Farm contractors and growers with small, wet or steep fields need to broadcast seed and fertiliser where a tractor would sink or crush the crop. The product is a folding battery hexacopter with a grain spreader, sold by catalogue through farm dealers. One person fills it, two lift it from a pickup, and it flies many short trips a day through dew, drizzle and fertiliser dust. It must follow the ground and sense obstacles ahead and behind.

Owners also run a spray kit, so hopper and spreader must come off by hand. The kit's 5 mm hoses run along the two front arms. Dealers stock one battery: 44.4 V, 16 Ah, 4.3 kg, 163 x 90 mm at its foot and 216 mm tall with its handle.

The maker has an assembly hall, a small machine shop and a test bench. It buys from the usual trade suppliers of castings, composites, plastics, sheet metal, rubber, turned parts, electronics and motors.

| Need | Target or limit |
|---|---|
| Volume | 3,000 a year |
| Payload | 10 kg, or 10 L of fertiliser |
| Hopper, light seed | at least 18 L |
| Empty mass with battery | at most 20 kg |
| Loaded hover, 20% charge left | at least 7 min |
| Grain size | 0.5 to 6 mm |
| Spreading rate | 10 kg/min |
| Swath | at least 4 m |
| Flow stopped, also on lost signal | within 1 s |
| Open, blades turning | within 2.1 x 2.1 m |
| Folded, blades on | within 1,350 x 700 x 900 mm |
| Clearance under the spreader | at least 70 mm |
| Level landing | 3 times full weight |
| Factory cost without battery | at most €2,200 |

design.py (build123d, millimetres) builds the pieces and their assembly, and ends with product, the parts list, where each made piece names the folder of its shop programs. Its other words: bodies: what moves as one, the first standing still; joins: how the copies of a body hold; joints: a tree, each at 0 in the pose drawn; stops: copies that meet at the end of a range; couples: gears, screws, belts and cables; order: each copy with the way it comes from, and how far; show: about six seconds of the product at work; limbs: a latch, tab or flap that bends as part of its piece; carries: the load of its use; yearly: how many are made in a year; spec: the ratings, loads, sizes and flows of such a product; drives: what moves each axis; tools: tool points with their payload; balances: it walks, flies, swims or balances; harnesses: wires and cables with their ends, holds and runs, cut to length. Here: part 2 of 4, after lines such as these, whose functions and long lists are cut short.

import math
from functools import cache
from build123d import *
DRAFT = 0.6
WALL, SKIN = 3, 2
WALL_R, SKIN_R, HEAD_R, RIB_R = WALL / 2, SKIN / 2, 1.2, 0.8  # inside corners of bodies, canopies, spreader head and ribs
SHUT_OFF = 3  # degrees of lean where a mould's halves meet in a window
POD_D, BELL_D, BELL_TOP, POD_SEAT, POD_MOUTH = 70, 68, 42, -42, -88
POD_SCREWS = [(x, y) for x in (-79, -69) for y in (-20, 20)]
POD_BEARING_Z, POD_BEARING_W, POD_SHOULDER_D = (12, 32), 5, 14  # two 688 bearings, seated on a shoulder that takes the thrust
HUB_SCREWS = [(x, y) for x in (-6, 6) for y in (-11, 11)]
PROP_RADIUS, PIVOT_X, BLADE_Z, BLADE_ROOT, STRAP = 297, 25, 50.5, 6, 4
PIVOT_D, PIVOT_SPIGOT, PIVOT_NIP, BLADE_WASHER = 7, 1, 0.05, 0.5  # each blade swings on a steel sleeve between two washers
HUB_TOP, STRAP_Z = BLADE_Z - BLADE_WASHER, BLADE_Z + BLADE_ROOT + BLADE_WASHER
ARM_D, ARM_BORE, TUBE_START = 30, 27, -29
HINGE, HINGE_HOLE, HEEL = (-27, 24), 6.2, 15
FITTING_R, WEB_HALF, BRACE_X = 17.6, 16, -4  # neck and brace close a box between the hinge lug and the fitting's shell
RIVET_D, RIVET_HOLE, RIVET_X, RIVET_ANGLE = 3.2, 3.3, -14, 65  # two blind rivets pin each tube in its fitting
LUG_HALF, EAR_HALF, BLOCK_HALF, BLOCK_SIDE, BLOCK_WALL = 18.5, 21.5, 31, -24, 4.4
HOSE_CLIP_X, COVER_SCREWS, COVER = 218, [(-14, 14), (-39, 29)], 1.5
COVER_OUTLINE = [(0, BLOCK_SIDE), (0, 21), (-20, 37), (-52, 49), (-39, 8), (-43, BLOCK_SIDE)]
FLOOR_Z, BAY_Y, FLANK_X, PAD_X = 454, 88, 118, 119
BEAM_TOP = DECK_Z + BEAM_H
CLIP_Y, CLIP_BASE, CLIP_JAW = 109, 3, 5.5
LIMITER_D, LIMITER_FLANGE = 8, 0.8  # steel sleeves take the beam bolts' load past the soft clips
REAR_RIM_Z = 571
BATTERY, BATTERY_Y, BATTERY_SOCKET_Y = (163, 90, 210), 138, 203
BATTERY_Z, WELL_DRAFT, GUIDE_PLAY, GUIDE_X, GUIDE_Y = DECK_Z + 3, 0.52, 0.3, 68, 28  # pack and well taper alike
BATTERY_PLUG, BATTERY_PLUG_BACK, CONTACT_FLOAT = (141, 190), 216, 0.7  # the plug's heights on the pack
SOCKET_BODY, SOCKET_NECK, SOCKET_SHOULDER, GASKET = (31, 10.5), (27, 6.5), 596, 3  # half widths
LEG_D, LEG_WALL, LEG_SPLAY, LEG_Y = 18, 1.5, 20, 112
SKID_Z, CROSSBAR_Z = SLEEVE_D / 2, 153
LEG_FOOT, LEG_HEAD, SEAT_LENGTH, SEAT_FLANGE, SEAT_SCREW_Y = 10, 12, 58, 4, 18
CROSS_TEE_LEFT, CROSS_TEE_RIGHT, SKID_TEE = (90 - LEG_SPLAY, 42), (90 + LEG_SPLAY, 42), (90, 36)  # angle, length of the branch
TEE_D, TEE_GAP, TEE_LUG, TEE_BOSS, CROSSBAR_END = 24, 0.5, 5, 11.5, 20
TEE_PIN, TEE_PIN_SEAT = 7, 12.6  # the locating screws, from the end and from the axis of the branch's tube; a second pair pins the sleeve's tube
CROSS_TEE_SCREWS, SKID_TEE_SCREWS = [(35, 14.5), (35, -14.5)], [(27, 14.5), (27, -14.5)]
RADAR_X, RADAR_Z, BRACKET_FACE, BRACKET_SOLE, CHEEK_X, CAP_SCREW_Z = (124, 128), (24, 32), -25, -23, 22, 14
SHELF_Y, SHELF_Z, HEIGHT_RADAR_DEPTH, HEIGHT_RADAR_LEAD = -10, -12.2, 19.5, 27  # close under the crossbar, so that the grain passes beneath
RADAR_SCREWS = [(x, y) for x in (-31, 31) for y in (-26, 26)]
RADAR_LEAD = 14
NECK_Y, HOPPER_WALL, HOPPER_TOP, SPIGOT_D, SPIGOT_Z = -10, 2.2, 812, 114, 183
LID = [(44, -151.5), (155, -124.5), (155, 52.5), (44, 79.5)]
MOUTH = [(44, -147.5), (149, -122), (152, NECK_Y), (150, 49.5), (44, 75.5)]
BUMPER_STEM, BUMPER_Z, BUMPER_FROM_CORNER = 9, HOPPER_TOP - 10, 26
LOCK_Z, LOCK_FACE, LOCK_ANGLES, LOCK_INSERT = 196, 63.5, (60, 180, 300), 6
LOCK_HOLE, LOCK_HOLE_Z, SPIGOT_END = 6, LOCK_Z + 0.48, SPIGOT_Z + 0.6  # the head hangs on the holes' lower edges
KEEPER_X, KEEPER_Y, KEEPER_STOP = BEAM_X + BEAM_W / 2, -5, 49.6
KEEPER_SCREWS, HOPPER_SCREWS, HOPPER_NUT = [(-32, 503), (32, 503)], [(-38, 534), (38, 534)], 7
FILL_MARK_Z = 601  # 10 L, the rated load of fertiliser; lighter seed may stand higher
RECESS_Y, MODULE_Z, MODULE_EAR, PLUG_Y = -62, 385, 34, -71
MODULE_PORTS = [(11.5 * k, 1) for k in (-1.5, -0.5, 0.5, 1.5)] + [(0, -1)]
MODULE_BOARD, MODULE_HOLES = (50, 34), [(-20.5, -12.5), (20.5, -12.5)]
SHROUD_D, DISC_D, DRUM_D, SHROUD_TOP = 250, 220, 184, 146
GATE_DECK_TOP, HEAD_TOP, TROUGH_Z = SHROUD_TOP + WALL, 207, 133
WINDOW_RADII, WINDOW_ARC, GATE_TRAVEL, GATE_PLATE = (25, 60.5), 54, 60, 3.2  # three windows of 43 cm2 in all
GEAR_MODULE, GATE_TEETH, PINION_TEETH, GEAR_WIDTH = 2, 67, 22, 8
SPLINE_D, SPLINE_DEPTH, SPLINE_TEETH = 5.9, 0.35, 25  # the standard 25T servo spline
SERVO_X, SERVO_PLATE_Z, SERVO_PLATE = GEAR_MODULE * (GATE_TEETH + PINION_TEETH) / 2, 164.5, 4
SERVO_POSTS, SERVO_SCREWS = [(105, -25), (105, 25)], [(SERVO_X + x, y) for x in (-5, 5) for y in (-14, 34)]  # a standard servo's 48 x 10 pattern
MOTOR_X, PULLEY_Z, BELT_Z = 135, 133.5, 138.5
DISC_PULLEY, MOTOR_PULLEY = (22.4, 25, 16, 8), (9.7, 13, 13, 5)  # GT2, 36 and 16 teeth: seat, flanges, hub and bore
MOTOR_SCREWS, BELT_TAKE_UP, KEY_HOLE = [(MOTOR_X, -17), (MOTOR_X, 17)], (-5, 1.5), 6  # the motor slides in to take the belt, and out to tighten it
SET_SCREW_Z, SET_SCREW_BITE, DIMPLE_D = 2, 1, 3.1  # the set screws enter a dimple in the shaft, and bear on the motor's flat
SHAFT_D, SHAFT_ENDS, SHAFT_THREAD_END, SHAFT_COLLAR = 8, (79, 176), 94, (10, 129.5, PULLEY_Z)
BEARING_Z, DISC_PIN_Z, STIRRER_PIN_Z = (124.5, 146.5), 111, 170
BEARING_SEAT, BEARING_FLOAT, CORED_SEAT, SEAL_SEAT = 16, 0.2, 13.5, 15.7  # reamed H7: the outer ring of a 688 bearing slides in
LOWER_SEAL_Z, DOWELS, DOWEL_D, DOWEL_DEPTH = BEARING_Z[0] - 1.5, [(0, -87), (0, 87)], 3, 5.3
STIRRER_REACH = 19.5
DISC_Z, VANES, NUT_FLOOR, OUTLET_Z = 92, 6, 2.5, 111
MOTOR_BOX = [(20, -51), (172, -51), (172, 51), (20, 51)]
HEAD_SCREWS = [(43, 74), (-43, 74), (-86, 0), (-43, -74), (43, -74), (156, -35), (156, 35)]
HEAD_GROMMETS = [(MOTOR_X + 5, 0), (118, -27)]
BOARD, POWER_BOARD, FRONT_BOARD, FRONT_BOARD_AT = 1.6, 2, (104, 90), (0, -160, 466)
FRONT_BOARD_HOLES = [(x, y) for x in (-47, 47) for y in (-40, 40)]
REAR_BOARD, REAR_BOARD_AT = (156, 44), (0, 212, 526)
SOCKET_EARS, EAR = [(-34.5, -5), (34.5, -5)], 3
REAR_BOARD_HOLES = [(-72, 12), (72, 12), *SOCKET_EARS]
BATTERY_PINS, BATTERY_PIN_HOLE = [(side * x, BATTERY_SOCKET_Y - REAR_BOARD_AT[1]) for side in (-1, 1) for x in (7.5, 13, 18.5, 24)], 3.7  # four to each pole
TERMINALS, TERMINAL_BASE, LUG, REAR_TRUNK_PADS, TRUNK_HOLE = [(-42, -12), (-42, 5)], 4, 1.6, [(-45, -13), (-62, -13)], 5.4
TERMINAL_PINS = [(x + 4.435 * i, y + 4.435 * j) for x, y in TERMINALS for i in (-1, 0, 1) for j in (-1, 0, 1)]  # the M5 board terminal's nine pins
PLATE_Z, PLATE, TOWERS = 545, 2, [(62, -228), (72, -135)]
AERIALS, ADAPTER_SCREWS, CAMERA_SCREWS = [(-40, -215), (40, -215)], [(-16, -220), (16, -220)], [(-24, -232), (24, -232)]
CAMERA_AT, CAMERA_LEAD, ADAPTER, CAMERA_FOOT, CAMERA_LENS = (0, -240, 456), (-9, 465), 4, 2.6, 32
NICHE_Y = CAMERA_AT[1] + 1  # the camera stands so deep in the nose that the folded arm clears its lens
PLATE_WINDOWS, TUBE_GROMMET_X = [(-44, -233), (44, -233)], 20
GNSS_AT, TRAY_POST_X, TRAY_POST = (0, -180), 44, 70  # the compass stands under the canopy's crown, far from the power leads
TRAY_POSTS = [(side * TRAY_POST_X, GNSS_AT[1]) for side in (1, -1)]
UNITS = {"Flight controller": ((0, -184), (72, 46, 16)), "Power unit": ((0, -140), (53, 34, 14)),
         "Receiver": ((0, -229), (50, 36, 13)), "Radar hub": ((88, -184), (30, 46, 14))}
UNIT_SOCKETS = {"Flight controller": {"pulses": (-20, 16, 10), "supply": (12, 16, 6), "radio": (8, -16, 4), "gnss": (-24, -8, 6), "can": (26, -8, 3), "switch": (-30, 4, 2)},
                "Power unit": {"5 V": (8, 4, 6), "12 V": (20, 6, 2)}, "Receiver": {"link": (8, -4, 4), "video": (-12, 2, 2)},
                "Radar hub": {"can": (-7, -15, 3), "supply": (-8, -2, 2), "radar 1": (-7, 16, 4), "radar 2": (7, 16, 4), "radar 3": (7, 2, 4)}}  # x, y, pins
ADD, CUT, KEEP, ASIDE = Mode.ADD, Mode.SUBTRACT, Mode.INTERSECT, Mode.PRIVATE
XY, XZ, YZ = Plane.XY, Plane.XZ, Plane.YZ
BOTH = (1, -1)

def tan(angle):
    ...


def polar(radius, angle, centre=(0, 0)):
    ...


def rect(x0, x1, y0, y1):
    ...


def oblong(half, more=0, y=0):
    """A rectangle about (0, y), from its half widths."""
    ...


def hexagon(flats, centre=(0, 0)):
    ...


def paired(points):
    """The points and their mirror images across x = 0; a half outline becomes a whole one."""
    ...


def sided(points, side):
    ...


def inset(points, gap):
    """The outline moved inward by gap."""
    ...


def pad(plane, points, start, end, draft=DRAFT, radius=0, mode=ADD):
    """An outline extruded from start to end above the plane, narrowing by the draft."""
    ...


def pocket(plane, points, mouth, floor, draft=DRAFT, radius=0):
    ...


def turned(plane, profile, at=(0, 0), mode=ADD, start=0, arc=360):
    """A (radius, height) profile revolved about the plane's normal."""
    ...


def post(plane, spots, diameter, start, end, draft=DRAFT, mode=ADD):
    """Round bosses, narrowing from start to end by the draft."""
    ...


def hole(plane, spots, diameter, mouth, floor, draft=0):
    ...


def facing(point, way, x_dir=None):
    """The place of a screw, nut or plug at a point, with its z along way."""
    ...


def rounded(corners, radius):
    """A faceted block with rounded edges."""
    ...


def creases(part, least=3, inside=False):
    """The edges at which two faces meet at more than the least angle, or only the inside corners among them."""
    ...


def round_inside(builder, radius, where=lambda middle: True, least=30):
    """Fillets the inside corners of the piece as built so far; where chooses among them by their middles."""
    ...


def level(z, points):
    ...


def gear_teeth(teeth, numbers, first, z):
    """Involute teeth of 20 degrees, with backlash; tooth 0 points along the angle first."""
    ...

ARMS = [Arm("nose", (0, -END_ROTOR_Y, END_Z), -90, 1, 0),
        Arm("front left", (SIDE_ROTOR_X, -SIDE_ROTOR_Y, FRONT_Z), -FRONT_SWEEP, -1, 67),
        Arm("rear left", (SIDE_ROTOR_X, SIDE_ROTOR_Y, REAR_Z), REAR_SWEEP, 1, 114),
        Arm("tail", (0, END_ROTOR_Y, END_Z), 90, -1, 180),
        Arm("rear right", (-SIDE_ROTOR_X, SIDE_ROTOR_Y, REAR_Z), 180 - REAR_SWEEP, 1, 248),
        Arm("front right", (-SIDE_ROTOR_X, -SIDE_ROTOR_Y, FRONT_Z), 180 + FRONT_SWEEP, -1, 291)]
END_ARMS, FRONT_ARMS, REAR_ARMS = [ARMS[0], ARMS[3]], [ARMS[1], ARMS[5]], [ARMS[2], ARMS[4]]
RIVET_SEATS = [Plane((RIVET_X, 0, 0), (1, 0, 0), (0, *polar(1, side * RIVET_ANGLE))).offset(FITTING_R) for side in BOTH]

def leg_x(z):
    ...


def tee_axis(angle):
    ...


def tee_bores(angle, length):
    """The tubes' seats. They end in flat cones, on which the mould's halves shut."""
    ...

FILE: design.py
def tee_pins(tube_end):
    """Where the locating screws enter the branch's tube and the sleeve's."""
    return [(tube_end + TEE_PIN, 0), (0, 0)]


def make_tee_half(angle, length, screws, tube_end):
    """Half of a clamp: a branch along x, and a sleeve that crosses it at an angle. Each half's screw cuts into the other half's boss."""
    sleeve, branch, r = tee_axis(angle), tee_axis(0), TEE_D / 2
    with BuildPart() as half:
        turned(sleeve, [(0, -22), (r + 0.3, -21), (r + 0.3, 21), (0, 22)])
        turned(branch, [(0, 0), (r, 0), (r, length - 9), (r + 1, length - 8), (r + 1, length - 1), (0, length)])
        post(XY, screws[:1], 9, 0, TEE_LUG, 1)
        post(XY, screws[1:], 9, 0, TEE_BOSS, 1)
        pad(XY, rect(screws[0][0] - 4, screws[0][0] + 4, -screws[0][1], screws[0][1]), 0, TEE_LUG, 1)
        post(XY, tee_pins(tube_end), 7, 8, TEE_PIN_SEAT, 1)
        split(bisect_by=XY.offset(TEE_GAP))
        add(tee_bores(angle, length), mode=CUT)
        hole(XY, tee_pins(tube_end), 3.3, TEE_PIN_SEAT, 8, 1)
        hole(XY, screws[:1], 7.4, TEE_LUG, 14, -1)
        hole(XY, screws[:1], 3.8, TEE_LUG, 0, DRAFT)
        hole(XY, screws[1:], 2.9, TEE_BOSS, 0, DRAFT)
    return half.part


def make_cross_tee_left():
    return make_tee_half(*CROSS_TEE_LEFT, CROSS_TEE_SCREWS, CROSSBAR_END)


def make_cross_tee_right():
    return make_tee_half(*CROSS_TEE_RIGHT, CROSS_TEE_SCREWS, CROSSBAR_END)


def make_skid_tee():
    return make_tee_half(*SKID_TEE, SKID_TEE_SCREWS, LEG_FOOT)


def upright(sole, radar):
    """The outline of the plate that an obstacle radar is screwed to."""
    return paired([(38, sole), (37.2, radar + 32), (33, radar + 38), (24, radar + 38), (20, radar + 32)])


def radar_holes(radar):
    hole(XZ, [(x, radar + z) for x, z in RADAR_SCREWS], 3.5, -BRACKET_FACE, -BRACKET_FACE - 4, 1)
    hole(XZ, [(0, radar + RADAR_LEAD)], 10, -BRACKET_FACE, -BRACKET_FACE - 4, 1)


def make_front_bracket():
    """Clamped before the front crossbar; it takes an obstacle radar."""
    with BuildPart() as bracket:
        pad(XZ, upright(BRACKET_SOLE, RADAR_Z[0]), -BRACKET_FACE, -BRACKET_FACE - WALL)
        bosses = [(side * CHEEK_X, z) for side in BOTH for z in (-CAP_SCREW_Z, CAP_SCREW_Z)]
        for side in BOTH:
            cheek = pad(XZ, rect(side * CHEEK_X - 1.7, side * CHEEK_X + 1.7, BRACKET_SOLE + 2, 54), -BRACKET_FACE - 1, TEE_GAP, mode=ASIDE)
            add(cheek.split(Plane((0, -TEE_GAP, 19), z_dir=(0, 2, 1)), Keep.BOTTOM))
        post(XZ, bosses, 7.4, -BRACKET_FACE - 1, TEE_GAP)
        round_inside(bracket, WALL_R)
        hole(XZ, bosses, 2.4, TEE_GAP, 20, DRAFT)
        hole(YZ, [(0, 0)], LEG_D, -30, 30)
        radar_holes(RADAR_Z[0])
    return bracket.part


def rear_upright(z):
    """How thick the rear bracket's drafted upright is at a height."""
    return 3.4 - (z - SHELF_Z) * tan(DRAFT)


def make_rear_bracket():
    """Clamped under the rear crossbar: the shelf takes the height radar, and the upright an obstacle radar."""
    bosses = [(side * CHEEK_X, y) for side in BOTH for y in (-CAP_SCREW_Z, CAP_SCREW_Z)]
    with BuildPart() as bracket:
        pad(XY, rect(-40, 40, BRACKET_FACE - 2, BRACKET_FACE + rear_upright(SHELF_Z)), SHELF_Z, 75)
        pad(XZ, upright(SHELF_Z, RADAR_Z[1]), -BRACKET_FACE, 0, 0, mode=KEEP)
        pad(XY, oblong((38.2, 34), 0, SHELF_Y), SHELF_Z, SHELF_Z + WALL, 1, 4)
        for side in BOTH:
            pad(XY, rect(side * CHEEK_X - 1.7, side * CHEEK_X + 1.7, BRACKET_FACE + 1, CAP_SCREW_Z), SHELF_Z + 1, -TEE_GAP)
            gusset = pad(XY, rect(side * 10, side * 13, BRACKET_FACE + 1, -10), SHELF_Z + 1, 60, mode=ASIDE)
            add(gusset.split(Plane((0, -10, 0), z_dir=(0, 3, 1)), Keep.BOTTOM))
        post(XY, bosses, 7.4, SHELF_Z + 1, -TEE_GAP)
        round_inside(bracket, WALL_R, lambda middle: abs(middle.X) < 36 and middle.Z < 30 and abs(middle.Z + TEE_GAP) > 0.01)
        hole(XY, bosses, 2.4, -TEE_GAP, SHELF_Z + 2, DRAFT)
        hole(YZ, [(0, 0)], LEG_D, -30, 30)
        hole(XY, [(x, SHELF_Y + y) for x, y in RADAR_SCREWS], 3.4, SHELF_Z, SHELF_Z + WALL)
        hole(XY, [(0, SHELF_Y + HEIGHT_RADAR_LEAD), (0, BRACKET_FACE - 11)], 9, SHELF_Z, SHELF_Z + WALL)
        radar_holes(RADAR_Z[1])
    return bracket.part


def make_bracket_cap():
    with BuildPart() as cap:
        pad(XY, rect(-4, 4, -18.5, 18.5), TEE_GAP, 4, 1, 3)
        turned(YZ, [(0, -3.8), (11.6, -3.3), (11.6, 3.3), (0, 3.8)], arc=180)
        split(bisect_by=XY.offset(TEE_GAP))
        hole(YZ, [(0, 0)], LEG_D, -5, 5)
        hole(XY, [(0, side * CAP_SCREW_Z) for side in BOTH], 3.2, 4, 0, DRAFT)
        hole(XY, [(0, side * CAP_SCREW_Z) for side in BOTH], 6, 4, 12, -1)
    return cap.part


def make_electronics_plate():
    with BuildPart() as plate:
        pad(XY, paired([(70, -249), (70, -214), (106, -210), (110, -158), (80, -152), (80, -120)]), 0, PLATE, 0, 3)
        hole(XY, paired(TOWERS) + TRAY_POSTS, 3.4, 0, PLATE)
        hole(XY, PLATE_WINDOWS, 16, 0, PLATE)
    return plate.part


def make_aerial_tray():
    with BuildPart() as tray:
        with BuildSketch():
            Circle(26)
            SlotCenterToCenter(2 * TRAY_POST_X, 12)
        extrude(amount=PLATE)
        hole(XY, paired([(TRAY_POST_X, 0)]), 3.4, 0, PLATE)
    return tray.part


def make_hinge_cover():
    with BuildPart() as cover:
        pad(XY, COVER_OUTLINE, 0, COVER, 0, COVER)
        hole(XY, COVER_SCREWS, 3.2, 0, COVER)
    return cover.part


def make_camera_adapter():
    with BuildPart() as adapter:
        pad(XY, rect(-30, 30, NICHE_Y + 1, -213), 0, ADAPTER, 0, 4)
        hole(XY, ADAPTER_SCREWS, 3.4, 0, ADAPTER)
        hole(XY, CAMERA_SCREWS, 3, 0, ADAPTER)
    return adapter.part


# ---------------------------------------------------------------- hopper
@cache
def hopper_form():
    """The blown body before trimming: mouth, faceted bulb, the waist that rests on the beams, funnel, neck and spigot."""
    y = NECK_Y
    bulb = (level(755, [(0, -160), (153, -126.3), (160.3, y), (156, 55), (46, 81)]) + level(700, [(0, -163), (167, -126.3), (172, y), (166, 48), (46, 85)])
            + [(0, -156.3, 659), (74, -137.7, 645)] + level(595, [(163, -74), (166, y), (163, 35)]) + level(552, [(0, -82), (146, -50), (148, y), (146, 40), (60, 78)]))
    saddle = [(70, -87), (114, -54), (116, y), (114, 44), (66, 74)]
    throat = [(56, -85.8), (91, -58), (92.2, y), (91, 44), (58, 70)]
    section = [(52, -84.6), (80, -64), (82, y), (80, 38), (52, 61)]
    waist = level(575, saddle) + level(BEAM_TOP, saddle)
    funnel = level(535, throat) + level(498, throat)
    neck = level(545, section) + level(234, section) + level(216, [p for p in inset(paired(section), 9) if p[0] > 0])
    spigot = post(XY, [(0, y)], SPIGOT_D, SPIGOT_Z - 70, 230, 0, ASIDE)
    hollows = [(rect(-44, 44, 351, 492), RECESS_Y, 6), (rect(-11, 11, 277, 365), RECESS_Y - 3, 6)]
    hollows += [(rect(side * 66 - 12, side * 66 + 12, 764, 770), -137, 2.8) for side in BOTH] + [(rect(-22, 22, 791, 801), -144.5, 3.5)]
    with BuildPart() as form:
        add(rounded(level(720, MOUTH) + level(900, MOUTH), 18))
        for lobe in [rounded(bulb, 8), rounded(waist, 7), rounded(funnel, 7), rounded(neck, 12), *spigot]:
            add(lobe)
            fillet(creases(form.part), 3)
        for outline, floor, radius in hollows:
            hollow = pad(XZ, outline, -floor, -floor + 30, -5, radius, ASIDE)
            add(hollow.fillet(0.7 * radius, hollow.edges().group_by(Axis.Y)[-1]), mode=CUT)
        mark = pad(XZ, rect(-35, 35, FILL_MARK_Z - 3, FILL_MARK_Z + 3), -77.5, -100, -5, 2.8, ASIDE)
        add(mark.fillet(2, mark.edges().group_by(Axis.Y)[0]), mode=CUT)
        fillet([edge for edge in creases(form.part) if edge.center().Z < 700], 6)
        fillet(creases(form.part), 3)
    return form.part


def bumper_seats():
    """Four places on the rim, each near a corner, looking outward."""
    seats = []
    for side in BOTH:
        for middle, corner in (map(Vector, sided(facet, side)) for facet in (MOUTH[:2], MOUTH[:2:-1])):
            along = (middle - corner).normalized()
            seats.append(Plane(corner + along * BUMPER_FROM_CORNER + (0, 0, BUMPER_Z), z_dir=along.cross(Vector(0, 0, side * middle.Y))))
    return seats


def make_hopper():
    with BuildPart() as hopper:
        add(hopper_form())
        add(offset(hopper_form(), -HOPPER_WALL, mode=ASIDE), mode=CUT)
        pad(XY, rect(-200, 200, -200, 200), SPIGOT_END, HOPPER_TOP - 0.1, 0, mode=KEEP)
        for angle in LOCK_ANGLES:
            hole(Plane((0, NECK_Y, LOCK_HOLE_Z), z_dir=polar(1, angle)), [(0, 0)], LOCK_HOLE, 60, 50)
        for seat in bumper_seats():
            hole(seat, [(0, 0)], BUMPER_STEM, 1, -4)
        hole(XZ, [(side * MODULE_EAR, MODULE_Z) for side in BOTH], 6, -RECESS_Y + 1, -RECESS_Y - 4)
        for side in BOTH:
            hole(YZ, [(KEEPER_Y + y, z) for y, z in HOPPER_SCREWS], HOPPER_NUT, side * (KEEPER_X + 1), side * (KEEPER_X - 6))
    return hopper.part


def make_hopper_keeper():
    """Screwed to a beam's flank. Its ribs stop the hopper's waist fore and aft, and two thumb screws hold it down."""
    face = KEEPER_X + WALL
    with BuildPart() as keeper:
        pad(YZ, paired([(46, 495), (64, 512), (64, 545), (30, 545), (30, 520)]), KEEPER_X, face, 1, 3)
        pad(YZ, rect(-60, 60, 514, 516.4), face - 1, face + 5, 1)
        for side in BOTH:
            pad(YZ, rect(side * 50, side * 52.4, 515, 543), face - 1, face + 4, 1)
            for z in (527, 539):
                stop = pad(YZ, rect(side * 46, side * 63, z - 1.4, z + 1.4), KEEPER_X + 1, KEEPER_X - 14, 1, mode=ASIDE)
                add(stop.split(Plane((KEEPER_X - 1, side * KEEPER_STOP, z), z_dir=(3, side * 4, 0))))
        hole(YZ, KEEPER_SCREWS, 4.5, KEEPER_X, face)
        hole(YZ, HOPPER_SCREWS, 6.5, KEEPER_X, face)
    return keeper.part


def lid_form(wall):
    top = HOPPER_TOP + SKIN
    with BuildPart() as form:
        pad(XY, inset(paired(LID), wall), top - 22 - wall, top - wall, 2, 21 - wall)
        fillet(form.edges().group_by(Axis.Z)[-1], 3 - wall)
    return form.part


def make_lid():
    """Pushes over the hopper's mouth, where four rubber bumpers grip it; the skirt rises to a finger lip in front."""
    top = HOPPER_TOP + SKIN
    with BuildPart() as lid:
        add(lid_form(0))
        pad(XY, paired([(31, -158), (37, -147)]), top - 8, top - 5.5, 2, 2)
        add(lid_form(SKIN), mode=CUT)
        pocket(XZ, paired([(46, top - 23), (37, top - 8)]), 140, 160, 0)
        add([pad(XY, rect(x - 0.7, x + 0.7, -115, 45), top - 1, top - 7, 1, mode=ASIDE) for x in (-100, -35, 35, 100)])
    return lid.part


def module_notches():
    return [pad(XY, rect(x - 4.6, x + 4.6, end * 16, end * 22), 0, 13.2, SHUT_OFF, mode=ASIDE) for x, end in MODULE_PORTS]


def make_module_case():
    """The control module's case, open toward the hopper (z = 0)."""
    with BuildPart() as case:
        pad(XY, rect(-28, 28, -20, 20), 0, 18, 1, 3)
        pad(XY, rect(-MODULE_EAR - 5, MODULE_EAR + 5, -5, 5), 0, 2.5, 1, 4)
        pocket(XY, rect(-26, 26, -18, 18), 0, 16, 1, 1.2)
        post(XY, MODULE_HOLES, 5.4, 16.5, 3 + BOARD, 1)
        hole(XY, MODULE_HOLES, 1.8, 3 + BOARD, 12, DRAFT)
        hole(XY, [(side * MODULE_EAR, 0) for side in BOTH], 4.3, 0, 2.5)
        add(module_notches(), mode=CUT)
        hole(XY, oblong((24, 16)), 4, 18, 17.3, 20)
    return case.part


def make_potting():
    """Resin fills the module's case and its notches."""
    x, y = (size / 2 + 0.05 for size in MODULE_BOARD)
    case, socket = make_module_case(), make_board_socket()
    with BuildPart() as resin:
        pad(XY, rect(-27, 27, -19.5, 19.5), 0.1, 16, 0, 2)
        add(case, mode=CUT)
        pocket(XY, rect(-x, x, -y, y), 2.95, 7.5, 0)  # one block is left free for the board and its parts
        hole(XY, MODULE_HOLES, 4.6, 0.9, 13)
        add([place * socket for place in module_ports()], mode=CUT)
    return resin.part


def module_ports():
    return [facing((x, end * 20, RECESS_Y - PLUG_Y), (0, end, 0), (-end, 0, 0)) for x, end in MODULE_PORTS]


# ---------------------------------------------------------------- spreader
def head_plate(start, end):
    """The outline that shroud, gate deck and housing share: a drum, and the motor box beside it."""
    post(XY, [(0, 0)], DRUM_D, start, end, 1)
    pad(XY, MOTOR_BOX, start, end, 1, 42)


def windows(first, start, end):
    inner, outer = WINDOW_RADII
    for k in range(3):
        turned(XY, rect(inner, outer, start, end), mode=CUT, start=first + 120 * k - WINDOW_ARC / 2, arc=WINDOW_ARC)


def belt_trough(wall, mode):
    floor = TROUGH_Z - 2.5 + wall
    pad(XY, rect(-16 + wall, MOTOR_X, -16 + wall, 16 - wall), SHROUD_TOP, floor, 1, 15 - wall, mode)
    post(XY, [(MOTOR_X, 0)], 49 - 2 * wall, SHROUD_TOP, floor, 1, mode)


def shroud_underside(mode):
    turned(XY, [(0, 132.5), (DRUM_D / 2 - 2, 132.5), (SHROUD_D / 2 - 2.5, 125.6), (SHROUD_D / 2 - 2.4, 124), (0, 124)], mode=mode)
    post(XY, [(0, 0)], DRUM_D - 5, 124, SHROUD_TOP - 2.5, 1, mode)
    pad(XY, inset(MOTOR_BOX, 2.5), 124, SHROUD_TOP - 2.5, 1, 39.5, mode)


def reamed_seat(diameter, mouth, floor, at=(0, 0)):
    """Drilled and reamed from the cored hole; the drill's point leaves the shoulder."""
    r = diameter / 2
    turned(XY, [(0, mouth), (r, mouth), (r, floor), (0, floor + math.copysign(r * tan(31), floor - mouth))], at, CUT)


def make_shroud(reamed=True):
    """The head's base: a brim over the disc, the outlet funnel, the seats of the lower bearing and its seal, and the belt's trough, with a key hole under each motor screw."""
    top, drum, brim = SHROUD_TOP, DRUM_D / 2, SHROUD_D / 2
    with BuildPart() as shroud:
        turned(XY, [(0, 135.5), (drum - 2, 135.5), (brim, 127.5), (brim + 0.1, 124), (0, 124)])
        head_plate(124, top)
        round_inside(shroud, HEAD_R)
        shroud_underside(CUT)
        round_inside(shroud, HEAD_R)
        turned(XY, [(0, top), (65, top), (53, 130.5), (52.7, OUTLET_Z), (0, OUTLET_Z)])
        turned(XY, [(0, top), (62, top), (50, 130.5), (50.3, OUTLET_Z), (0, OUTLET_Z)], mode=CUT)
        belt_trough(0, ADD)
        round_inside(shroud, HEAD_R, lambda middle: middle.Z > top - WALL)
        for angle in (120, 240):
            pad(XY.rotated((0, 0, angle)), rect(10, 51.5, -1.5, 1.5), 130.5, top, 1)
        post(XY, [(0, 0)], 22, 131, LOWER_SEAL_Z - 4.5, 1)
        belt_trough(2.5, CUT)
        round_inside(shroud, HEAD_R, lambda middle: abs(middle.Z - TROUGH_Z) < 0.01 or math.hypot(middle.X, middle.Y) < 20)
        hole(XY, [(0, 0)], CORED_SEAT, 121, TROUGH_Z, -2)
        hole(XY, [(0, 0)], 17, TROUGH_Z, TROUGH_Z - 3, 30)
        turned(XY, [(0, LOWER_SEAL_Z), (SEAL_SEAT / 2, LOWER_SEAL_Z), (SEAL_SEAT / 2, LOWER_SEAL_Z - 4), (8.5, LOWER_SEAL_Z - 4.5), (0, LOWER_SEAL_Z - 4.5)], mode=CUT)
        hole(XY, MOTOR_SCREWS, KEY_HOLE, TROUGH_Z, TROUGH_Z - 3)
        post(XY, DOWELS, 6.4, top - 1, top - DOWEL_DEPTH - 3, 1)
        hole(XY, DOWELS, 2, top, top - DOWEL_DEPTH, 1)
        if reamed:
            reamed_seat(BEARING_SEAT, TROUGH_Z, BEARING_Z[0])
            for spot in DOWELS:
                reamed_seat(DOWEL_D, top, top - DOWEL_DEPTH, spot)
        post(XY, HEAD_SCREWS, 8.6, top - 1, 134, 1)
        hole(XY, HEAD_SCREWS, 2.4, top, 136.5, DRAFT)
    return shroud.part


def make_gate_deck(reamed=True):
    """The floor with the three windows. It covers the belt, and carries the upper bearing, seal, gate and servo; the motor slides in slots to tighten the belt."""
    seat, cored, seal = BEARING_Z[1] + 5, CORED_SEAT / 2, SEAL_SEAT / 2
    with BuildPart() as deck:
        head_plate(SHROUD_TOP, GATE_DECK_TOP)
        post(XY, [(0, 0)], 22, GATE_DECK_TOP, seat + 6)
        post(XY, SERVO_POSTS, 7.4, GATE_DECK_TOP, SERVO_PLATE_Z, 1)
        hole(XY, SERVO_POSTS, 2.4, SERVO_PLATE_Z, GATE_DECK_TOP + 3, DRAFT)
        windows(60, SHROUD_TOP, GATE_DECK_TOP)
        turned(XY, [(0, SHROUD_TOP), (8.4, SHROUD_TOP), (cored + 0.3, SHROUD_TOP + 1.5), (cored, seat + 1.5), (seal, seat + 1.5),
                    (seal, seat + 5.5), (8.5, seat + 6), (0, seat + 6)], mode=CUT)
        hole(XY, HEAD_SCREWS, 3.3, SHROUD_TOP, GATE_DECK_TOP)
        with BuildSketch(XY.offset(SHROUD_TOP)):
            slack, tight = BELT_TAKE_UP
            for y, width in [(0, 22.2), *((y, 3.3) for _, y in MOTOR_SCREWS)]:
                with Locations((MOTOR_X + (slack + tight) / 2, y)):
                    SlotCenterToCenter(tight - slack, width)
        extrude(amount=WALL, mode=CUT)
        if reamed:
            reamed_seat(BEARING_SEAT, SHROUD_TOP, seat + BEARING_FLOAT)
            hole(XY, DOWELS, DOWEL_D + 0.02, SHROUD_TOP, GATE_DECK_TOP)
    return deck.part


def make_gate():
    """Slides on the deck round its boss, driven by the toothed arc on its rim; the 0.3 mm over it passes no grain."""
    root, step = GEAR_MODULE * (GATE_TEETH - 2.5) / 2, 360 / GATE_TEETH
    with BuildPart() as gate:
        post(XY, [(0, 0)], 2 * root, 0, GATE_PLATE, 0)
        turned(XY, rect(root - 1.5, root, GATE_PLATE, GEAR_WIDTH), start=-14 * step, arc=17 * step)
        for tooth in gear_teeth(GATE_TEETH, range(-13, 3), 0, 0):
            extrude(tooth, GEAR_WIDTH, dir=(0, 0, 1))
        windows(0, 0, GATE_PLATE)
        hole(XY, [(0, 0)], 22.3, 0, GATE_PLATE)
    return gate.part


def servo_spline(diameter):
    return [polar(diameter / 2 - SPLINE_DEPTH * (k % 2), 180 * k / SPLINE_TEETH) for k in range(2 * SPLINE_TEETH)]


def make_pinion():
    with BuildPart() as pinion:
        post(XY, [(0, 0)], GEAR_MODULE * (PINION_TEETH - 2.5), 0, GEAR_WIDTH, 0)
        extrude([tooth.face() for tooth in gear_teeth(PINION_TEETH, range(PINION_TEETH), 180 / PINION_TEETH, 0)], GEAR_WIDTH, dir=(0, 0, 1))
        turned(XY, [(6.1, WALL), (16.9, WALL), (17, GEAR_WIDTH), (6, GEAR_WIDTH)], mode=CUT)
        pocket(XY, servo_spline(SPLINE_D), GEAR_WIDTH, 4.5, 0)
        hole(XY, [(0, 0)], 3.2, 4.5, 2.5)
        hole(XY, [(0, 0)], 6.6, 0, 2.5)
    return pinion.part


def make_servo_plate():
    with BuildPart() as plate:
        pad(XY, rect(74, 110, -30, 38.5), 0, SERVO_PLATE, 0, 3)
        pocket(XY, rect(SERVO_X - 10.3, SERVO_X + 10.3, -10.3, 30.3), 0, SERVO_PLATE, 0, 1)  # standard servo, 40 x 20
        hole(XY, SERVO_POSTS, 3.4, 0, SERVO_PLATE)
        hole(XY, SERVO_SCREWS, 3, 0, SERVO_PLATE)
    return plate.part


def housing_rooms():
    """The room for motor and servo, and the grain's way from the spigot down to the gate."""
    foot, bore = GATE_DECK_TOP, SPIGOT_D / 2 + 0.45
    box = pad(XY, rect(2.5, 161, -40, 40), foot, HEAD_TOP - 4.5, 1, 32.5, ASIDE)
    sleeve = turned(XY, [(0, foot + 3.5), (62.6, foot + 3.5), (62.9, 180.3), (63.2, HEAD_TOP), (0, HEAD_TOP)], mode=ASIDE)
    throat = turned(XY, [(0, foot), (78.5, foot), (78.3, 156.3), (68.5, 178.5), (62.9, 180.3), (62.6, foot + 3.5), (60.7, foot + 3.5), (60.4, 180.6),
                         (54.5, 181), (54.5, SPIGOT_Z), (bore, SPIGOT_Z), (bore + 0.25, HEAD_TOP - 1), (bore + 1, HEAD_TOP), (0, HEAD_TOP)], mode=ASIDE)
    return box.cut(sleeve), throat


def make_spreader_housing(drilled=True):
    """A collar for the hopper's spigot, a throat down to the gate, a ribbed cone, and the box over motor and servo."""
    foot = GATE_DECK_TOP
    with BuildPart() as housing:
        head_plate(foot, foot + 2.5)
        turned(XY, [(0, foot), (81, foot), (80.8, 157), (70, 181), (60.6, SPIGOT_Z), (60.2, HEAD_TOP), (0, HEAD_TOP)])
        pad(XY, rect(0, 163.5, -42.5, 42.5), foot, HEAD_TOP - 2, 1, 35)
        round_inside(housing, HEAD_R)
        for angle in (90, 150, 210, 270):
            rib = pad(XY.rotated((0, 0, angle)), rect(55, 85, -1.5, 1.5), foot, 188, mode=ASIDE)
            add(rib.split(Plane((*polar(85, angle), 158), z_dir=(*polar(24, angle), 14)), Keep.BOTTOM))
        for angle in LOCK_ANGLES:
            pad(XY.rotated((0, 0, angle)), rect(55, LOCK_FACE + 0.15, -5.5, 5.5), 181, HEAD_TOP - 2, radius=2)
        add([pad(XY, rect(x - 1.5, x + 1.5, -45.5, 45.5), foot, 196, mode=ASIDE) for x in range(88, 129, 8)])
        round_inside(housing, RIB_R)
        box, throat = housing_rooms()
        add(throat, mode=CUT)
        round_inside(housing, RIB_R, lambda middle: abs(middle.Z - SPIGOT_Z) < 0.01)
        round_inside(housing, HEAD_R, lambda middle: abs(middle.X) < 61)
        add(box, mode=CUT)
        round_inside(housing, HEAD_R, lambda middle: middle.Z > LOCK_Z)
        round_inside(housing, HEAD_R, lambda middle: middle.X < 0)
        hole(XY, HEAD_SCREWS, 3.2, foot, foot + 2.5)
        hole(XY, HEAD_GROMMETS, 10, HEAD_TOP - 5, HEAD_TOP)
        for angle in LOCK_ANGLES if drilled else ():
            hole(Plane((0, 0, LOCK_Z), z_dir=polar(1, angle)), [(0, 0)], LOCK_INSERT, 66, 55)
    return housing.part


def make_shaft():
    r, (low, high), (collar, below, above) = SHAFT_D / 2, SHAFT_ENDS, SHAFT_COLLAR
    with BuildPart() as shaft:
        turned(XY, [(0, low), (r - 1, low), (r, low + 1), (r, below), (collar / 2, below), (collar / 2, above), (r, above), (r, high - 0.5), (r - 0.5, high), (0, high)])
        hole(XZ, [(0, DISC_PIN_Z), (0, STIRRER_PIN_Z)], 3, -5, 5)
        spot, floor = DIMPLE_D / 2, SET_SCREW_BITE - r
        turned(YZ, [(0, -r - 1), (spot, -r - 1), (spot, floor), (0, floor + spot * tan(31))], (0, PULLEY_Z + SET_SCREW_Z), CUT)
    return shaft.part


def make_disc():
    """A shallow dish with radial vanes; the slot in its hub takes the shaft's cross pin."""
    r, z = DISC_D / 2, DISC_Z
    with BuildPart() as disc:
        for k in range(VANES):
            pad(XY.rotated((0, 0, 360 * k / VANES)), rect(6, r - 3, -1.1, 1.1), z, z + 16, 1)
        turned(XY, [(23, z - 1), (23, z + 1), (r, z + 7), (r, z - 1)], mode=CUT)
        turned(XY, [(0, z), (23, z), (r, z + 6), (r - 0.05, z + 8.5), (23, z + 2.5), (8, z + 2.5), (7.5, DISC_PIN_Z + 3), (0, DISC_PIN_Z + 3)])
        round_inside(disc, HEAD_R)
        hole(XY, [(0, 0)], SHAFT_D + 0.15, DISC_PIN_Z + 3, z, -DRAFT)
        pocket(XY, rect(-1.6, 1.6, -9, 9), DISC_PIN_Z + 3, DISC_PIN_Z - 1.5)
    return disc.part


def make_disc_nut():
    """A fluted thumb wheel round an M8 lock nut, which draws the disc against the pin."""
    with BuildPart() as nut:
        turned(XY, [(0, 0), (22, 0), (21.8, -13), (19.6, -13), (19.4, -NUT_FLOOR), (9.8, -NUT_FLOOR), (9.6, -12), (0, -12)])
        post(XY, [polar(21.5, 30 * k) for k in range(12)], 3.6, 0, -13, 1)
        round_inside(nut, HEAD_R)
        pad(XY, hexagon(13.1), -NUT_FLOOR, -13, -DRAFT, mode=CUT)  # ISO 7040 M8
        hole(XY, [(0, 0)], SHAFT_D + 0.4, -NUT_FLOOR, 0)
    return nut.part


def make_stirrer(drilled=True):
    """A cap on the shaft's end that shields the seal, with two short fingers that keep the grain loose; they stay inside the windows, at under 3 m/s."""
    with BuildPart() as stirrer:
        turned(XY, [(0, 159), (13, 159), (13, 160.5), (7.2, 163), (7, SHAFT_ENDS[1] + 1), (4, SHAFT_ENDS[1] + 3), (0, SHAFT_ENDS[1] + 3)])
        pad(XY, rect(-STIRRER_REACH, STIRRER_REACH, -2, 2), 159, 166, 1, 1.5)
        post(XY, paired([(STIRRER_REACH, 0)]), 5.4, 159, 175, 2)
        hole(XY, [(0, 0)], SHAFT_D + 0.15, SHAFT_ENDS[1], 159, -DRAFT)
        if drilled:
            hole(XZ, [(0, STIRRER_PIN_Z)], 3, -8, 8)
    return stirrer.part


# ---------------------------------------------------------------- boards
def make_board(size, thickness, holes, diameter, *pins):
    with BuildPart() as board:
        with BuildSketch():
            Rectangle(*size)
            chamfer(vertices(), 1.5)
            with Locations(*holes):
                Circle(diameter / 2, mode=CUT)
        extrude(amount=thickness)
        for spots, drill in pins:
            hole(XY, spots, drill, 0, thickness)
    return board.part

def make_distribution_board():
    return make_board(FRONT_BOARD, POWER_BOARD, FRONT_BOARD_HOLES, 3.2, (TERMINAL_PINS, 1.85))


def make_battery_board():
    return make_board(REAR_BOARD, POWER_BOARD, REAR_BOARD_HOLES, 3.2, (REAR_TRUNK_PADS, TRUNK_HOLE), (BATTERY_PINS, BATTERY_PIN_HOLE))


def make_spreader_board():
    return make_board(MODULE_BOARD, BOARD, MODULE_HOLES, 2.4)


# ---------------------------------------------------------------- bought: rotor units
def make_pod_housing():
    """The motor's base: a bay for the speed controller over cooling fins, the lamp's nose, and the saddle for a 30 mm tube."""
    with BuildPart() as pod:
        turned(XY, [(0, -17), (24, -17), (POD_D / 2 + 1, -10), (POD_D / 2 + 1, 1), (BELL_D / 2, 4), (BELL_D / 2, 17), (11, 17), (11, 37), (0, 37)])
        pad(XZ, [(15, -14), (42, -10), (42, 4), (34, 10), (15, 10)], -19, 19, 0, 2)
        pad(XY, [(-14, 32), (-50, 18.5), (POD_MOUTH + 3, 18.5), (POD_MOUTH + 3, -18.5), (-50, -18.5), (-14, -32)], -0.5, -15, 12)
        turned(YZ, [(0, POD_MOUTH), (19.5, POD_MOUTH), (19.5, POD_MOUTH + 2), (17.8, POD_MOUTH + 3), (17.8, -36), (15, -28), (0, -28)])
        pad(XY, rect(-84, -64, -24, 24), -8, -0.5, 0, 3)
        pocket(XY, rect(-90, -61, -30, 30), -0.5, 25, 0)
        add([pad(XY, rect(-60, 32, y - 1.3, y + 1.3), -20, -11.5 if abs(y) > 14 else -16.5, 0, mode=ASIDE) for y in range(-30, 31, 5)], mode=CUT)
        hole(YZ, [(0, 0)], ARM_D, POD_MOUTH, POD_SEAT)
        hole(YZ, [(0, 0)], ARM_D + 1.6, POD_MOUTH, POD_MOUTH + 1, 45)
        turned(XY, rect(BELL_D / 2 - 0.4, POD_D / 2, 12, 12.8), mode=CUT)
        hole(YZ, [(0, 0)], 16, POD_SEAT, -20)
        hole(XY, [(0, 0)], 60, -9, 11)
        hole(XY, [(0, 0)], POD_SHOULDER_D, 11, 37)
        hole(XY, [(0, 0)], 16, 11, POD_BEARING_Z[0] + POD_BEARING_W)
        hole(XY, [(0, 0)], 16, 37, POD_BEARING_Z[1])
        hole(XY, POD_SCREWS, 3, -0.5, -8)
    return pod.part


def make_pod_cap():
    with BuildPart() as cap:
        turned(YZ, [(0, POD_MOUTH), (19.5, POD_MOUTH), (19.5, POD_MOUTH + 2), (17.8, POD_MOUTH + 3), (17.8, -61.5), (0, -61.5)])
        pad(XY, rect(-84, -64, -24, 24), 0, 5, 0, 3)
        split(bisect_by=XY.offset(0.5))
        hole(YZ, [(0, 0)], ARM_D, POD_MOUTH, POD_SEAT)
        hole(XY, POD_SCREWS, 3.3, 0, 5)
        hole(XY, POD_SCREWS, 6, 5, 20)
    return cap.part


def make_pod_lamp():
    with BuildPart() as lamp:
        pad(YZ, rect(-17, 17, -8.5, 3), 42, 45.5, 20, 3)
    return lamp.part


def make_speed_controller():
    with BuildPart() as controller:
        pad(XY, rect(-22, 22, -19, 19), -9, 3, 0, 3)
        post(YZ, [(-12, 4), (12, 4)], 10, -12, 12, 0)
    return controller.part


def make_motor_stator():  # 62 x 15, 24 wound teeth
    with BuildPart() as stator:
        with BuildSketch(XY.offset(20)):
            Circle(20)
            with PolarLocations(25, 24):
                Rectangle(11.8, 4.4)
            Circle(11, mode=CUT)
        extrude(amount=15)
    return stator.part


def make_motor_bell():
    """The outrunner's bell with its ring of magnets, its shaft and the clip that keeps it."""
    r = BELL_D / 2
    with BuildPart() as bell:
        turned(XY, [(0, 10.9), (5.5, 10.9), (5.5, 11.9), (3.97, 11.9), (3.97, 37.05), (5.2, 37.05), (5.2, 39), (32.8, 39), (32.8, 35), (31.4, 35), (31.4, 20), (32.8, 20),
                    (32.8, 18), (r, 18), (r, 36), (r + 0.6, 36.5), (r + 0.6, 39.5), (r - 4, BELL_TOP), (0, BELL_TOP)])
        post(XY, HUB_SCREWS, 6, 39, 37.3, 0)
        hole(XY, HUB_SCREWS, 3, BELL_TOP, 37.3)
    return bell.part


def make_prop_hub():
    pivots = [(side * PIVOT_X, 0) for side in BOTH]
    with BuildPart() as hub:
        with BuildSketch(XY.offset(BELL_TOP)):
            Circle(17)
            SlotCenterToCenter(2 * PIVOT_X, 14)
        extrude(amount=4)
        post(XY, pivots, 14, BELL_TOP + 4, HUB_TOP, 0)
        hole(XY, pivots, 4, BELL_TOP, HUB_TOP)
        hole(XY, pivots, PIVOT_D + 0.02, HUB_TOP, HUB_TOP - PIVOT_SPIGOT)
        hole(XY, HUB_SCREWS, 3.2, BELL_TOP, BELL_TOP + 4)
    return hub.part


def make_prop_strap():
    with BuildPart() as strap:
        with BuildSketch(XY.offset(STRAP_Z)):
            SlotCenterToCenter(2 * PIVOT_X, 15)
            with GridLocations(2 * PIVOT_X, 0, 2, 1):
                Circle(2.1, mode=CUT)
            SlotCenterToCenter(14, 5, mode=CUT)
        extrude(amount=STRAP)
        hole(XY, paired([(PIVOT_X, 0)]), PIVOT_D + 0.02, STRAP_Z, STRAP_Z + PIVOT_SPIGOT + PIVOT_NIP)
    return strap.part


def make_blade(spin):
    """A blade of 8.8 inch pitch along x from its pivot. Rows: radius, leading edge, chord, thickness, angle, height of the leading edge."""
    rows = [(30, 8, 16, 5, 0, 3), (42, 9, 20, 5, 6, 4), (56, 12, 35, 5, 19, 5.5), (72, 15, 54, 5, 24, 6.5), (110, 15, 50, 4.4, 18, 6),
            (170, 13, 41, 3.4, 12, 5), (235, 10, 31, 2.4, 9, 4), (287, 8, 23, 1.7, 7, 3), (PROP_RADIUS, 2, 13, 1.2, 7, 2.3)]
    with BuildPart() as blade:
        sections = []
        for radius, lead, chord, thick, angle, height in rows:
            aft, up = Vector(0, *sided([polar(-1, angle)], spin)[0]), Vector(0, *sided([polar(1, angle + 90)], spin)[0])
            nose = Vector(radius - PIVOT_X, spin * lead, height)
            skins = [[(0, 0), (0.06, 0.4), (0.35, 0.7), (0.7, 0.45), (1, 0)], [(1, 0), (0.7, -0.12), (0.35, -0.3), (0.06, -0.25), (0, 0)]]
            sections.append(Face(Wire([Edge.make_spline([nose + aft * chord * u + up * thick * v for u, v in skin], parameters=[0, 1, 2, 3, 4]) for skin in skins])))
        loft(sections, ruled=True)
        post(XY, [(0, 0)], 21, 0, BLADE_ROOT, 0)
        hole(XY, [(0, 0)], 19, BLADE_ROOT, 10)
        pad(XZ, [(8.5, 3), (8.5, BLADE_ROOT + 2.5), (11, BLADE_ROOT + 2.5), (17, 3.5)], -7.5, 7.5, 0)
        hole(XY, [(0, 0)], PIVOT_D + 0.1, 0, BLADE_ROOT)
    return blade.part


# ---------------------------------------------------------------- bought: electrics
def make_battery():
    """An upright 12S pack with a drafted lower shell, a handle, and a plug housing that drops onto the socket behind the well."""
    x, y, high = BATTERY[0] / 2, BATTERY[1] / 2, BATTERY[2]
    seam, mouth, socket = REAR_RIM_Z - BATTERY_Z, BATTERY_PLUG[0], BATTERY_SOCKET_Y - BATTERY_Y
    with BuildPart() as battery:
        pad(XY, oblong((x, y)), 0, seam, -WELL_DRAFT, 8)
        pad(XY, oblong((x, y), 0.6), seam, high - 14, 0, 9)
        chamfer(battery.edges().group_by(Axis.Z)[-1], 4)
        pad(XY, paired([(48, y - 1), (39, BATTERY_PLUG_BACK - BATTERY_Y)]), *BATTERY_PLUG, 0, 1)
        pad(XZ, paired([(62, high - 15), (58, high + 6)]), -10, 10, 0)
        pocket(XZ, rect(-44, 44, high - 14, high), -10, 10, 0, 3)
        add([pad(XY, rect(at - 9, at + 9, side * (y - 1), side * (y + 2)), 15, seam - 10, 0, mode=ASIDE) for at in (-54, -18, 18, 54) for side in BOTH], mode=CUT)
        pocket(XY, oblong((26, 6), CONTACT_FLOAT, socket), mouth, mouth + 15, 0)  # the floating contact springs are not drawn
        pocket(XY, oblong((26, 6), CONTACT_FLOAT + 2, socket), mouth, mouth + 3, 40)
    return battery.part


def make_battery_socket():
    foot = REAR_BOARD_AT[2] + POWER_BOARD
    with BuildPart() as socket:
        top = BATTERY_Z + BATTERY_PLUG[0] - foot - 0.5
        pad(XY, oblong(SOCKET_BODY), 0, SOCKET_SHOULDER - foot, 0, 2)
        pad(XY, oblong(SOCKET_NECK), SOCKET_SHOULDER - foot, top, 0, 1)
        add([pad(YZ, paired([(6, top), (6, top + 12), (4.5, top + 14)]), x - 2, x + 2, 0, mode=ASIDE) for x in range(-24, 25, 6)])
        ears = [(x, y + REAR_BOARD_AT[1] - BATTERY_SOCKET_Y) for x, y in SOCKET_EARS]
        pad(XY, rect(ears[0][0] - 3.5, ears[1][0] + 3.5, ears[0][1] - 3.5, ears[0][1] + 3.5), 0, EAR, 0, 2)
        hole(XY, ears, 3.2, 0, EAR)
    return socket.part


def make_power_terminal():
    with BuildPart() as terminal:
        pad(XY, oblong((5, 5)), 0, TERMINAL_BASE, 0)
        post(XY, [(0, 0)], 5, TERMINAL_BASE, TERMINAL_BASE + 9, 0)
    return terminal.part


def make_unit(name):
    """The case of an avionics unit on its adhesive pad, with the mouths of its JST GH sockets."""
    length, width, height = UNITS[name][1]
    with BuildPart() as unit:
        outline = rect(-length / 2, length / 2, -width / 2, width / 2)
        pad(XY, outline, 1, height, 0, 3)
        chamfer(unit.edges().group_by(Axis.Z)[-1], 1)
        pad(XY, inset(outline, 3), 0, 1, 0)
        for x, y, pins in UNIT_SOCKETS[name].values():
            half = 1.25 * pins / 2 + 1.2
            pocket(XY, rect(x - half, x + half, y - 2.2, y + 2.2), height, height - 4, 0)
    return unit.part


def make_gnss_aerial():
    with BuildPart() as aerial:
        post(XY, [(0, 0)], 50, 0, 14, 3)
        fillet(aerial.edges().sort_by(Axis.Z)[-1], 5)
    return aerial.part


def make_radar(depth=25, glands=True):
    """A radome on a slotted and pocketed flange with four corner lugs."""
    with BuildPart() as radar:
        with BuildSketch():
            Rectangle(76, 70)
            chamfer(vertices(), 6)
            with GridLocations(68, 26, 2, 2):
                SlotOverall(11, 3.4, rotation=90, mode=CUT)
            with GridLocations(0, 71, 1, 2):
                SlotOverall(40, 6, mode=CUT)
        extrude(amount=7)
        pad(XY, rect(-30, 30, -32, 32), 7, depth, 3, 7)
        fillet(radar.edges().group_by(Axis.Z)[-1], 2)
        add([pad(XY, rect(side * 32, side * 36, y, y + 4.5), 7, 3, 0, 1, ASIDE) for side in BOTH for y in (-5.5, 1)], mode=CUT)
        if glands:
            post(XZ, [(0, 11)], 9, -30, -43, 6)
            post(XZ, [(0, 11)], 8, 30, 39, 10)
        hole(XY, RADAR_SCREWS, 3, 0, 7)
    return radar.part


def make_camera():
    """Looks along z, between two lamps; its foot reaches back under the nose."""
    seat = CAMERA_AT[2] - FLOOR_Z + ADAPTER
    with BuildPart() as camera:
        with BuildSketch():
            SlotOverall(98, 30)
        extrude(amount=27)
        fillet(camera.edges().group_by(Axis.Z)[-1], 3)
        pocket(XY, oblong((44.5, 10.5)), 27, 26.2, 0, 10)
        post(XY, [(0, 0)], 19, 26, CAMERA_LENS, 0)
        hole(XY, [(-33, 0), (33, 0)], 18, 27, 25, 30)
        pad(XZ, rect(-30, 30, -13, 1), seat, seat + CAMERA_FOOT, 0, 2)
        hole(XZ, [(x, CAMERA_AT[1] - y) for x, y in CAMERA_SCREWS], 3.3, seat, seat + CAMERA_FOOT)
    return camera.part


def make_lens():
    with BuildPart() as lens:
        post(XY, [(0, 0)], 14, 0, 1.2, 40)
    return lens.part


def make_round(profile):
    """A bought part that is round about z, from its (radius, height) profile."""
    with BuildPart() as part:
        turned(XY, profile)
    return part.part


def make_grommet(bore, seat, wall):
    r, lip = seat / 2, seat / 2 + 1.2
    return make_round([(bore / 2, -1.5), (lip - 1, -1.5), (lip, 0), (r, 0), (r, wall), (lip, wall), (lip - 1, wall + 1.5), (bore / 2, wall + 1.5)])


def make_blanking_plug():
    r = KEY_HOLE / 2
    return make_round([(0, -1.2), (r + 1.5, -1.2), (r + 1.5, 0), (r, 0), (r, 2.5), (r + 0.8, 2.5), (r - 0.5, 4), (0, 4)])


def make_limiter():
    r = LIMITER_D / 2
    return make_round([(2.1, -CLIP_BASE), (r, -CLIP_BASE), (r, 0), (r + 0.9, 0), (r + 0.9, LIMITER_FLANGE), (2.1, LIMITER_FLANGE)])


def make_bumper():
    """Pushed into the hopper's rim; its head stands 1.4 mm into the lid's skirt, and rim and skirt give way."""
    r = BUMPER_STEM / 2
    return make_round([(0, -7), (r - 0.5, -7), (r + 1, -HOPPER_WALL), (r, -HOPPER_WALL), (r, 0), (r + 2, 0), (2, 3), (0, 3)])


def make_aerial():
    return make_round([(0, -7), (2.5, -7), (3.8, -WALL), (3, -WALL), (3, 0), (4.5, 0), (4.5, 10), (3.5, 12), (3, 38), (2, 40), (0, 40)])


def make_power_socket():
    """An M12 panel socket; its flange bears on z = 0 from below."""
    return make_round([(0, -11), (6, -11), (6, -3), (8.5, -3), (8.5, 0), (6, 0), (6, 9), (0, 9)])


def make_safety_switch():
    """A latching push switch; its flange bears on z = 0 from below, with the button under it."""
    return make_round([(0, -5.5), (4.5, -5.5), (4.5, -2), (8.5, -2), (8.5, 0), (6, 0), (6, 12), (5, 12), (5, 20), (0, 20)])


def make_power_plug():
    return make_round([(0, 8), (6, 8), (6, 0), (7.5, 0), (7.5, 12), (6.5, 13), (7, 15), (7, 32), (4.5, 40), (3.8, 55), (0, 55)])


def make_module_plug():
    return make_round([(0, 5.5), (4, 5.5), (4, 0), (5, 0), (5, 8), (4.4, 9), (5, 11), (5, 22), (3.2, 27), (2.6, 33), (0, 33)])


def make_line_plug():
    """The head's M8 plug, with the in-line coupling below it."""
    return make_round([(0, 5.5), (4, 5.5), (4, 0), (4.8, 0), (4.8, 7), (3, 10), (4, 28), (6, 32), (6, 48), (4, 52), (2.8, 68), (0, 68)])


def make_servo_output():
    with BuildPart() as output:
        pad(XY, servo_spline(SPLINE_D), 0, 3.8, 0)
        post(XY, [(0, 0)], SPLINE_D + 0.06, 3.8, 10.3, 0)
        hole(XY, [(0, 0)], 3, 0, 7.5)
    return output.part


def make_shaft_seal():
    return make_round([(4, 0), (8, 0), (8, 4), (7, 4), (7, 1.2), (5.2, 1.2), (5.2, 3.5), (4, 3.5)])


def make_thumb_screw():
    return make_round([(0, -12), (2, -12), (2.5, -11.5), (2.5, 0), (7, 0), (7, 4.5), (6.5, 5), (0, 5)])


def make_board_socket():
    """An angled M8 socket that lies on the spreader board's edge."""
    with BuildPart() as socket:
        pad(XY, rect(-4, 4, -4.4, 4), -12, -4, 0)
        post(XY, [(0, 0)], 8, -4, 6, 0)
    return socket.part


def make_servo():
    """Hangs head down, with its output on the z axis and its lugs on z = 0."""
    with BuildPart() as servo:
        pad(XY, rect(-10, 10, -10, 30), -9, 29, 0, 1.5)
        pad(XY, rect(-9, 9, -17, 37), 0, 2.5, 0, 1.5)
        post(XY, [(0, 0)], 13, -9, -10.5, 0)
        hole(XY, [(0, 0)], 6, -10.5, -4)
        hole(XY, [(x - SERVO_X, y) for x, y in SERVO_SCREWS], 4, 0, 2.5)
    return servo.part


def make_disc_motor():
    """A flat motor, 30 long, with its driver in the cap behind it."""
    bore = MOTOR_PULLEY[3] / 2 + 0.05
    with BuildPart() as motor:
        turned(XY, [(bore, -2), (11, -2), (11, 0), (21, 0), (21, 30), (20.5, 30), (20.5, 31), (21, 31), (21, 46), (19, 48), (0, 48), (0, 10), (bore, 10)])
        hole(XY, [(0, y) for _, y in MOTOR_SCREWS], 3, 0, 7)
    return motor.part


def make_disc_motor_shaft():
    with BuildPart() as shaft:
        post(XY, [(0, 0)], MOTOR_PULLEY[3], -15.3, 10, 0)
        pocket(XY, rect(-5, -2, -5, 5), -16, -3, 0)
    return shaft.part


def make_pulley(seat, flanges, hub, bore):
    """The disc's pulley has a nose, against which the upper bearing is pressed."""
    (r, rim, boss, inside), z = (d / 2 for d in (seat, flanges, hub, bore)), BELT_Z - PULLEY_Z
    with BuildPart() as pulley:
        turned(XY, [(inside, 0), (boss, 0), (boss, z - 1.1), (rim, z - 1), (rim, z - 0.3), (r, z - 0.3), (r, z + 6.3), (rim, z + 6.3), (rim, z + 7), (inside, z + 7)])
        if bore == SHAFT_D:
            turned(XY, rect(inside, 5.2, z + 7, BEARING_Z[1] - PULLEY_Z))
        hole(YZ, [(0, SET_SCREW_Z)], 3, 0, -9)
    return pulley.part


def make_belt():
    """About the disc's axis."""
    slant = math.degrees(math.acos((DISC_PULLEY[0] - MOTOR_PULLEY[0]) / 2 / MOTOR_X))
    with BuildPart() as belt:
        with BuildSketch():
            for back, mode in ((0.8, ADD), (0, CUT)):
                large, small = ([polar(pulley[0] / 2 + back, angle, (x, 0)) for angle in (slant, far, -slant)] for pulley, x, far in ((DISC_PULLEY, 0, 180), (MOTOR_PULLEY, MOTOR_X, 0)))
                with BuildLine():
                    ThreePointArc(*large)
                    ThreePointArc(*small)
                    Line(large[0], small[0])
                    Line(large[2], small[2])
                make_face(mode=mode)
        extrude(amount=6)
    return belt.part


# ---------------------------------------------------------------- bought: fasteners
def make_screw(d, length, head, high, crown, key, point=0.12):
    """A screw with its head on z = 0; crown is how much the head's top edge is broken."""
    r, tip = d / 2, point * d
    with BuildPart() as screw:
        turned(XY, [(0, -length), (max(r - tip, 0.3), -length), (r, tip - length), (r, 0), (head / 2, 0), (head / 2, high - crown), (head / 2 - crown, high), (0, high)])
        pocket(XY, hexagon(key), high, high * 0.45, 0)
    return screw.part


def make_cap_screw(d, length):
    return make_screw(d, length, 1.5 * d + 1, d, d / 10, {3: 2.5, 4: 3, 6: 5}[d])


def make_button_screw(d, length):
    return make_screw(d, length, 1.9 * d, 0.55 * d, 0.4 * d, d / 2 + 0.5)


def make_tapping_screw(d, length):
    return make_screw(d, length, 1.9 * d, 0.83 * d, 0.3 * d, 0.65 * d, 0.8)


def make_nut(d, flats, high, collar=0):
    with BuildPart() as nut:
        pad(XY, hexagon(flats), 0, high, 0)
        if collar:
            post(XY, [(0, 0)], flats - 0.6, high, high + collar, 20)
        hole(XY, [(0, 0)], d, 0, high + collar)
    return nut.part


def make_blind_rivet():
    """As set: its head on z = 0, and its tail swollen behind the tube's wall."""
    r, grip = RIVET_D / 2, FITTING_R - ARM_BORE / 2
    return make_round([(0, -7), (r, -7), (r + 0.5, -6), (r + 0.5, -grip - 0.2), (r, -grip - 0.1), (r, 0), (RIVET_D, 0), (RIVET_D - 1, 0.7), (1, 0.9), (1, -1), (0, -1)])


# ---------------------------------------------------------------- places
UP, DOWN, OVER_NOSE, FLIP = (0, 0, 1), (0, 0, -1), (0, -0.6, 0.8), Rot(180, 0, 0)
CORNERS = [(side, end) for side in BOTH for end in (-1, 1)]


def on(frame, spots, z, way=UP):
    return [frame * facing((x, y, z), way) for x, y in spots]


def leg_plane(side, end, z):
    lean = polar(1, LEG_SPLAY)
    return Plane((side * leg_x(z), end * LEG_Y, z), (side * lean[0], 0, lean[1]), (-side * lean[1], 0, lean[0]))


HOME, HEAD = Location(), Pos(0, NECK_Y, 0)
MODULE, CAMERA = (facing(at, (0, -1, 0), (1, 0, 0)) for at in ((0, RECESS_Y, MODULE_Z), CAMERA_AT))
COLLARS = [arm.place * Location(YZ) for arm in ARMS]
HOSE_CLIPS = [facing(arm.plane.origin + arm.out * HOSE_CLIP_X, arm.out, polar(1, arm.heading + 90)) for arm in FRONT_ARMS]
SEATS = [Location(leg_plane(side, end, FLOOR_Z)) for side, end in CORNERS]
LEGS = [Location(leg_plane(side, end, SKID_Z).offset(LEG_FOOT)) for side, end in CORNERS]
CROSS_TEES = [facing(leg_plane(side, end, CROSSBAR_Z).origin, (0, side, 0), (-side, 0, 0)) for side, end in CORNERS]
SKID_TEES = [facing(plane.origin, plane.x_dir, plane.z_dir) for plane in (leg_plane(side, end, SKID_Z) for side, end in CORNERS)]
BRACKETS = [Location((x, end * LEG_Y, CROSSBAR_Z), 90 + 90 * end) for x, end in zip(RADAR_X, (-1, 1))]
RADARS = [bracket * facing((0, BRACKET_FACE, z), (0, -1, 0), (-1, 0, 0)) for bracket, z in zip(BRACKETS, RADAR_Z)] + [BRACKETS[1] * Pos(0, SHELF_Y, SHELF_Z) * FLIP]
FRONT_CLIPS, REAR_CLIPS = ([Location((0, end * CLIP_Y, 0), turn) for turn in (0, 180)] for end in (-1, 1))
PORTS = [MODULE * place for place in module_ports()]
PULLEYS = [HEAD * Pos(x, 0, PULLEY_Z) for x in (0, MOTOR_X)]
PLATE_TOP, GATE_Z, PINION_Z = PLATE_Z + PLATE, GATE_DECK_TOP + 0.02, GATE_DECK_TOP + 0.7
TRAY_TOP = PLATE_TOP + TRAY_POST + PLATE

# Small parts, each with its z toward the side from which it is put in
SMALL = {
    "Hinge bolt": [p for arm in ARMS for p in on(arm.place, [HINGE], EAR_HALF * (round(arm.plane.z_dir.Z) or 1), (0, 0, round(arm.plane.z_dir.Z) or 1))],
    "Arm rivet": [arm.place * Location(seat) for arm in ARMS for seat in RIVET_SEATS],
    "Pod screw": [p for arm in ARMS for p in on(arm.pod, POD_SCREWS, 5)],
    "Hub screw": [p for arm in ARMS for p in on(arm.hub, HUB_SCREWS, BELL_TOP + 4)],
    "Blade bolt": [blade * Pos(0, 0, BLADE_ROOT + BLADE_WASHER + STRAP) for arm in ARMS for blade in arm.blades],
    "Blade sleeve": [blade * Pos(0, 0, -BLADE_WASHER - PIVOT_SPIGOT) for arm in ARMS for blade in arm.blades],
    "Blade washer": [blade * Pos(0, 0, z) for arm in ARMS for z in (-BLADE_WASHER, BLADE_ROOT) for blade in arm.blades],
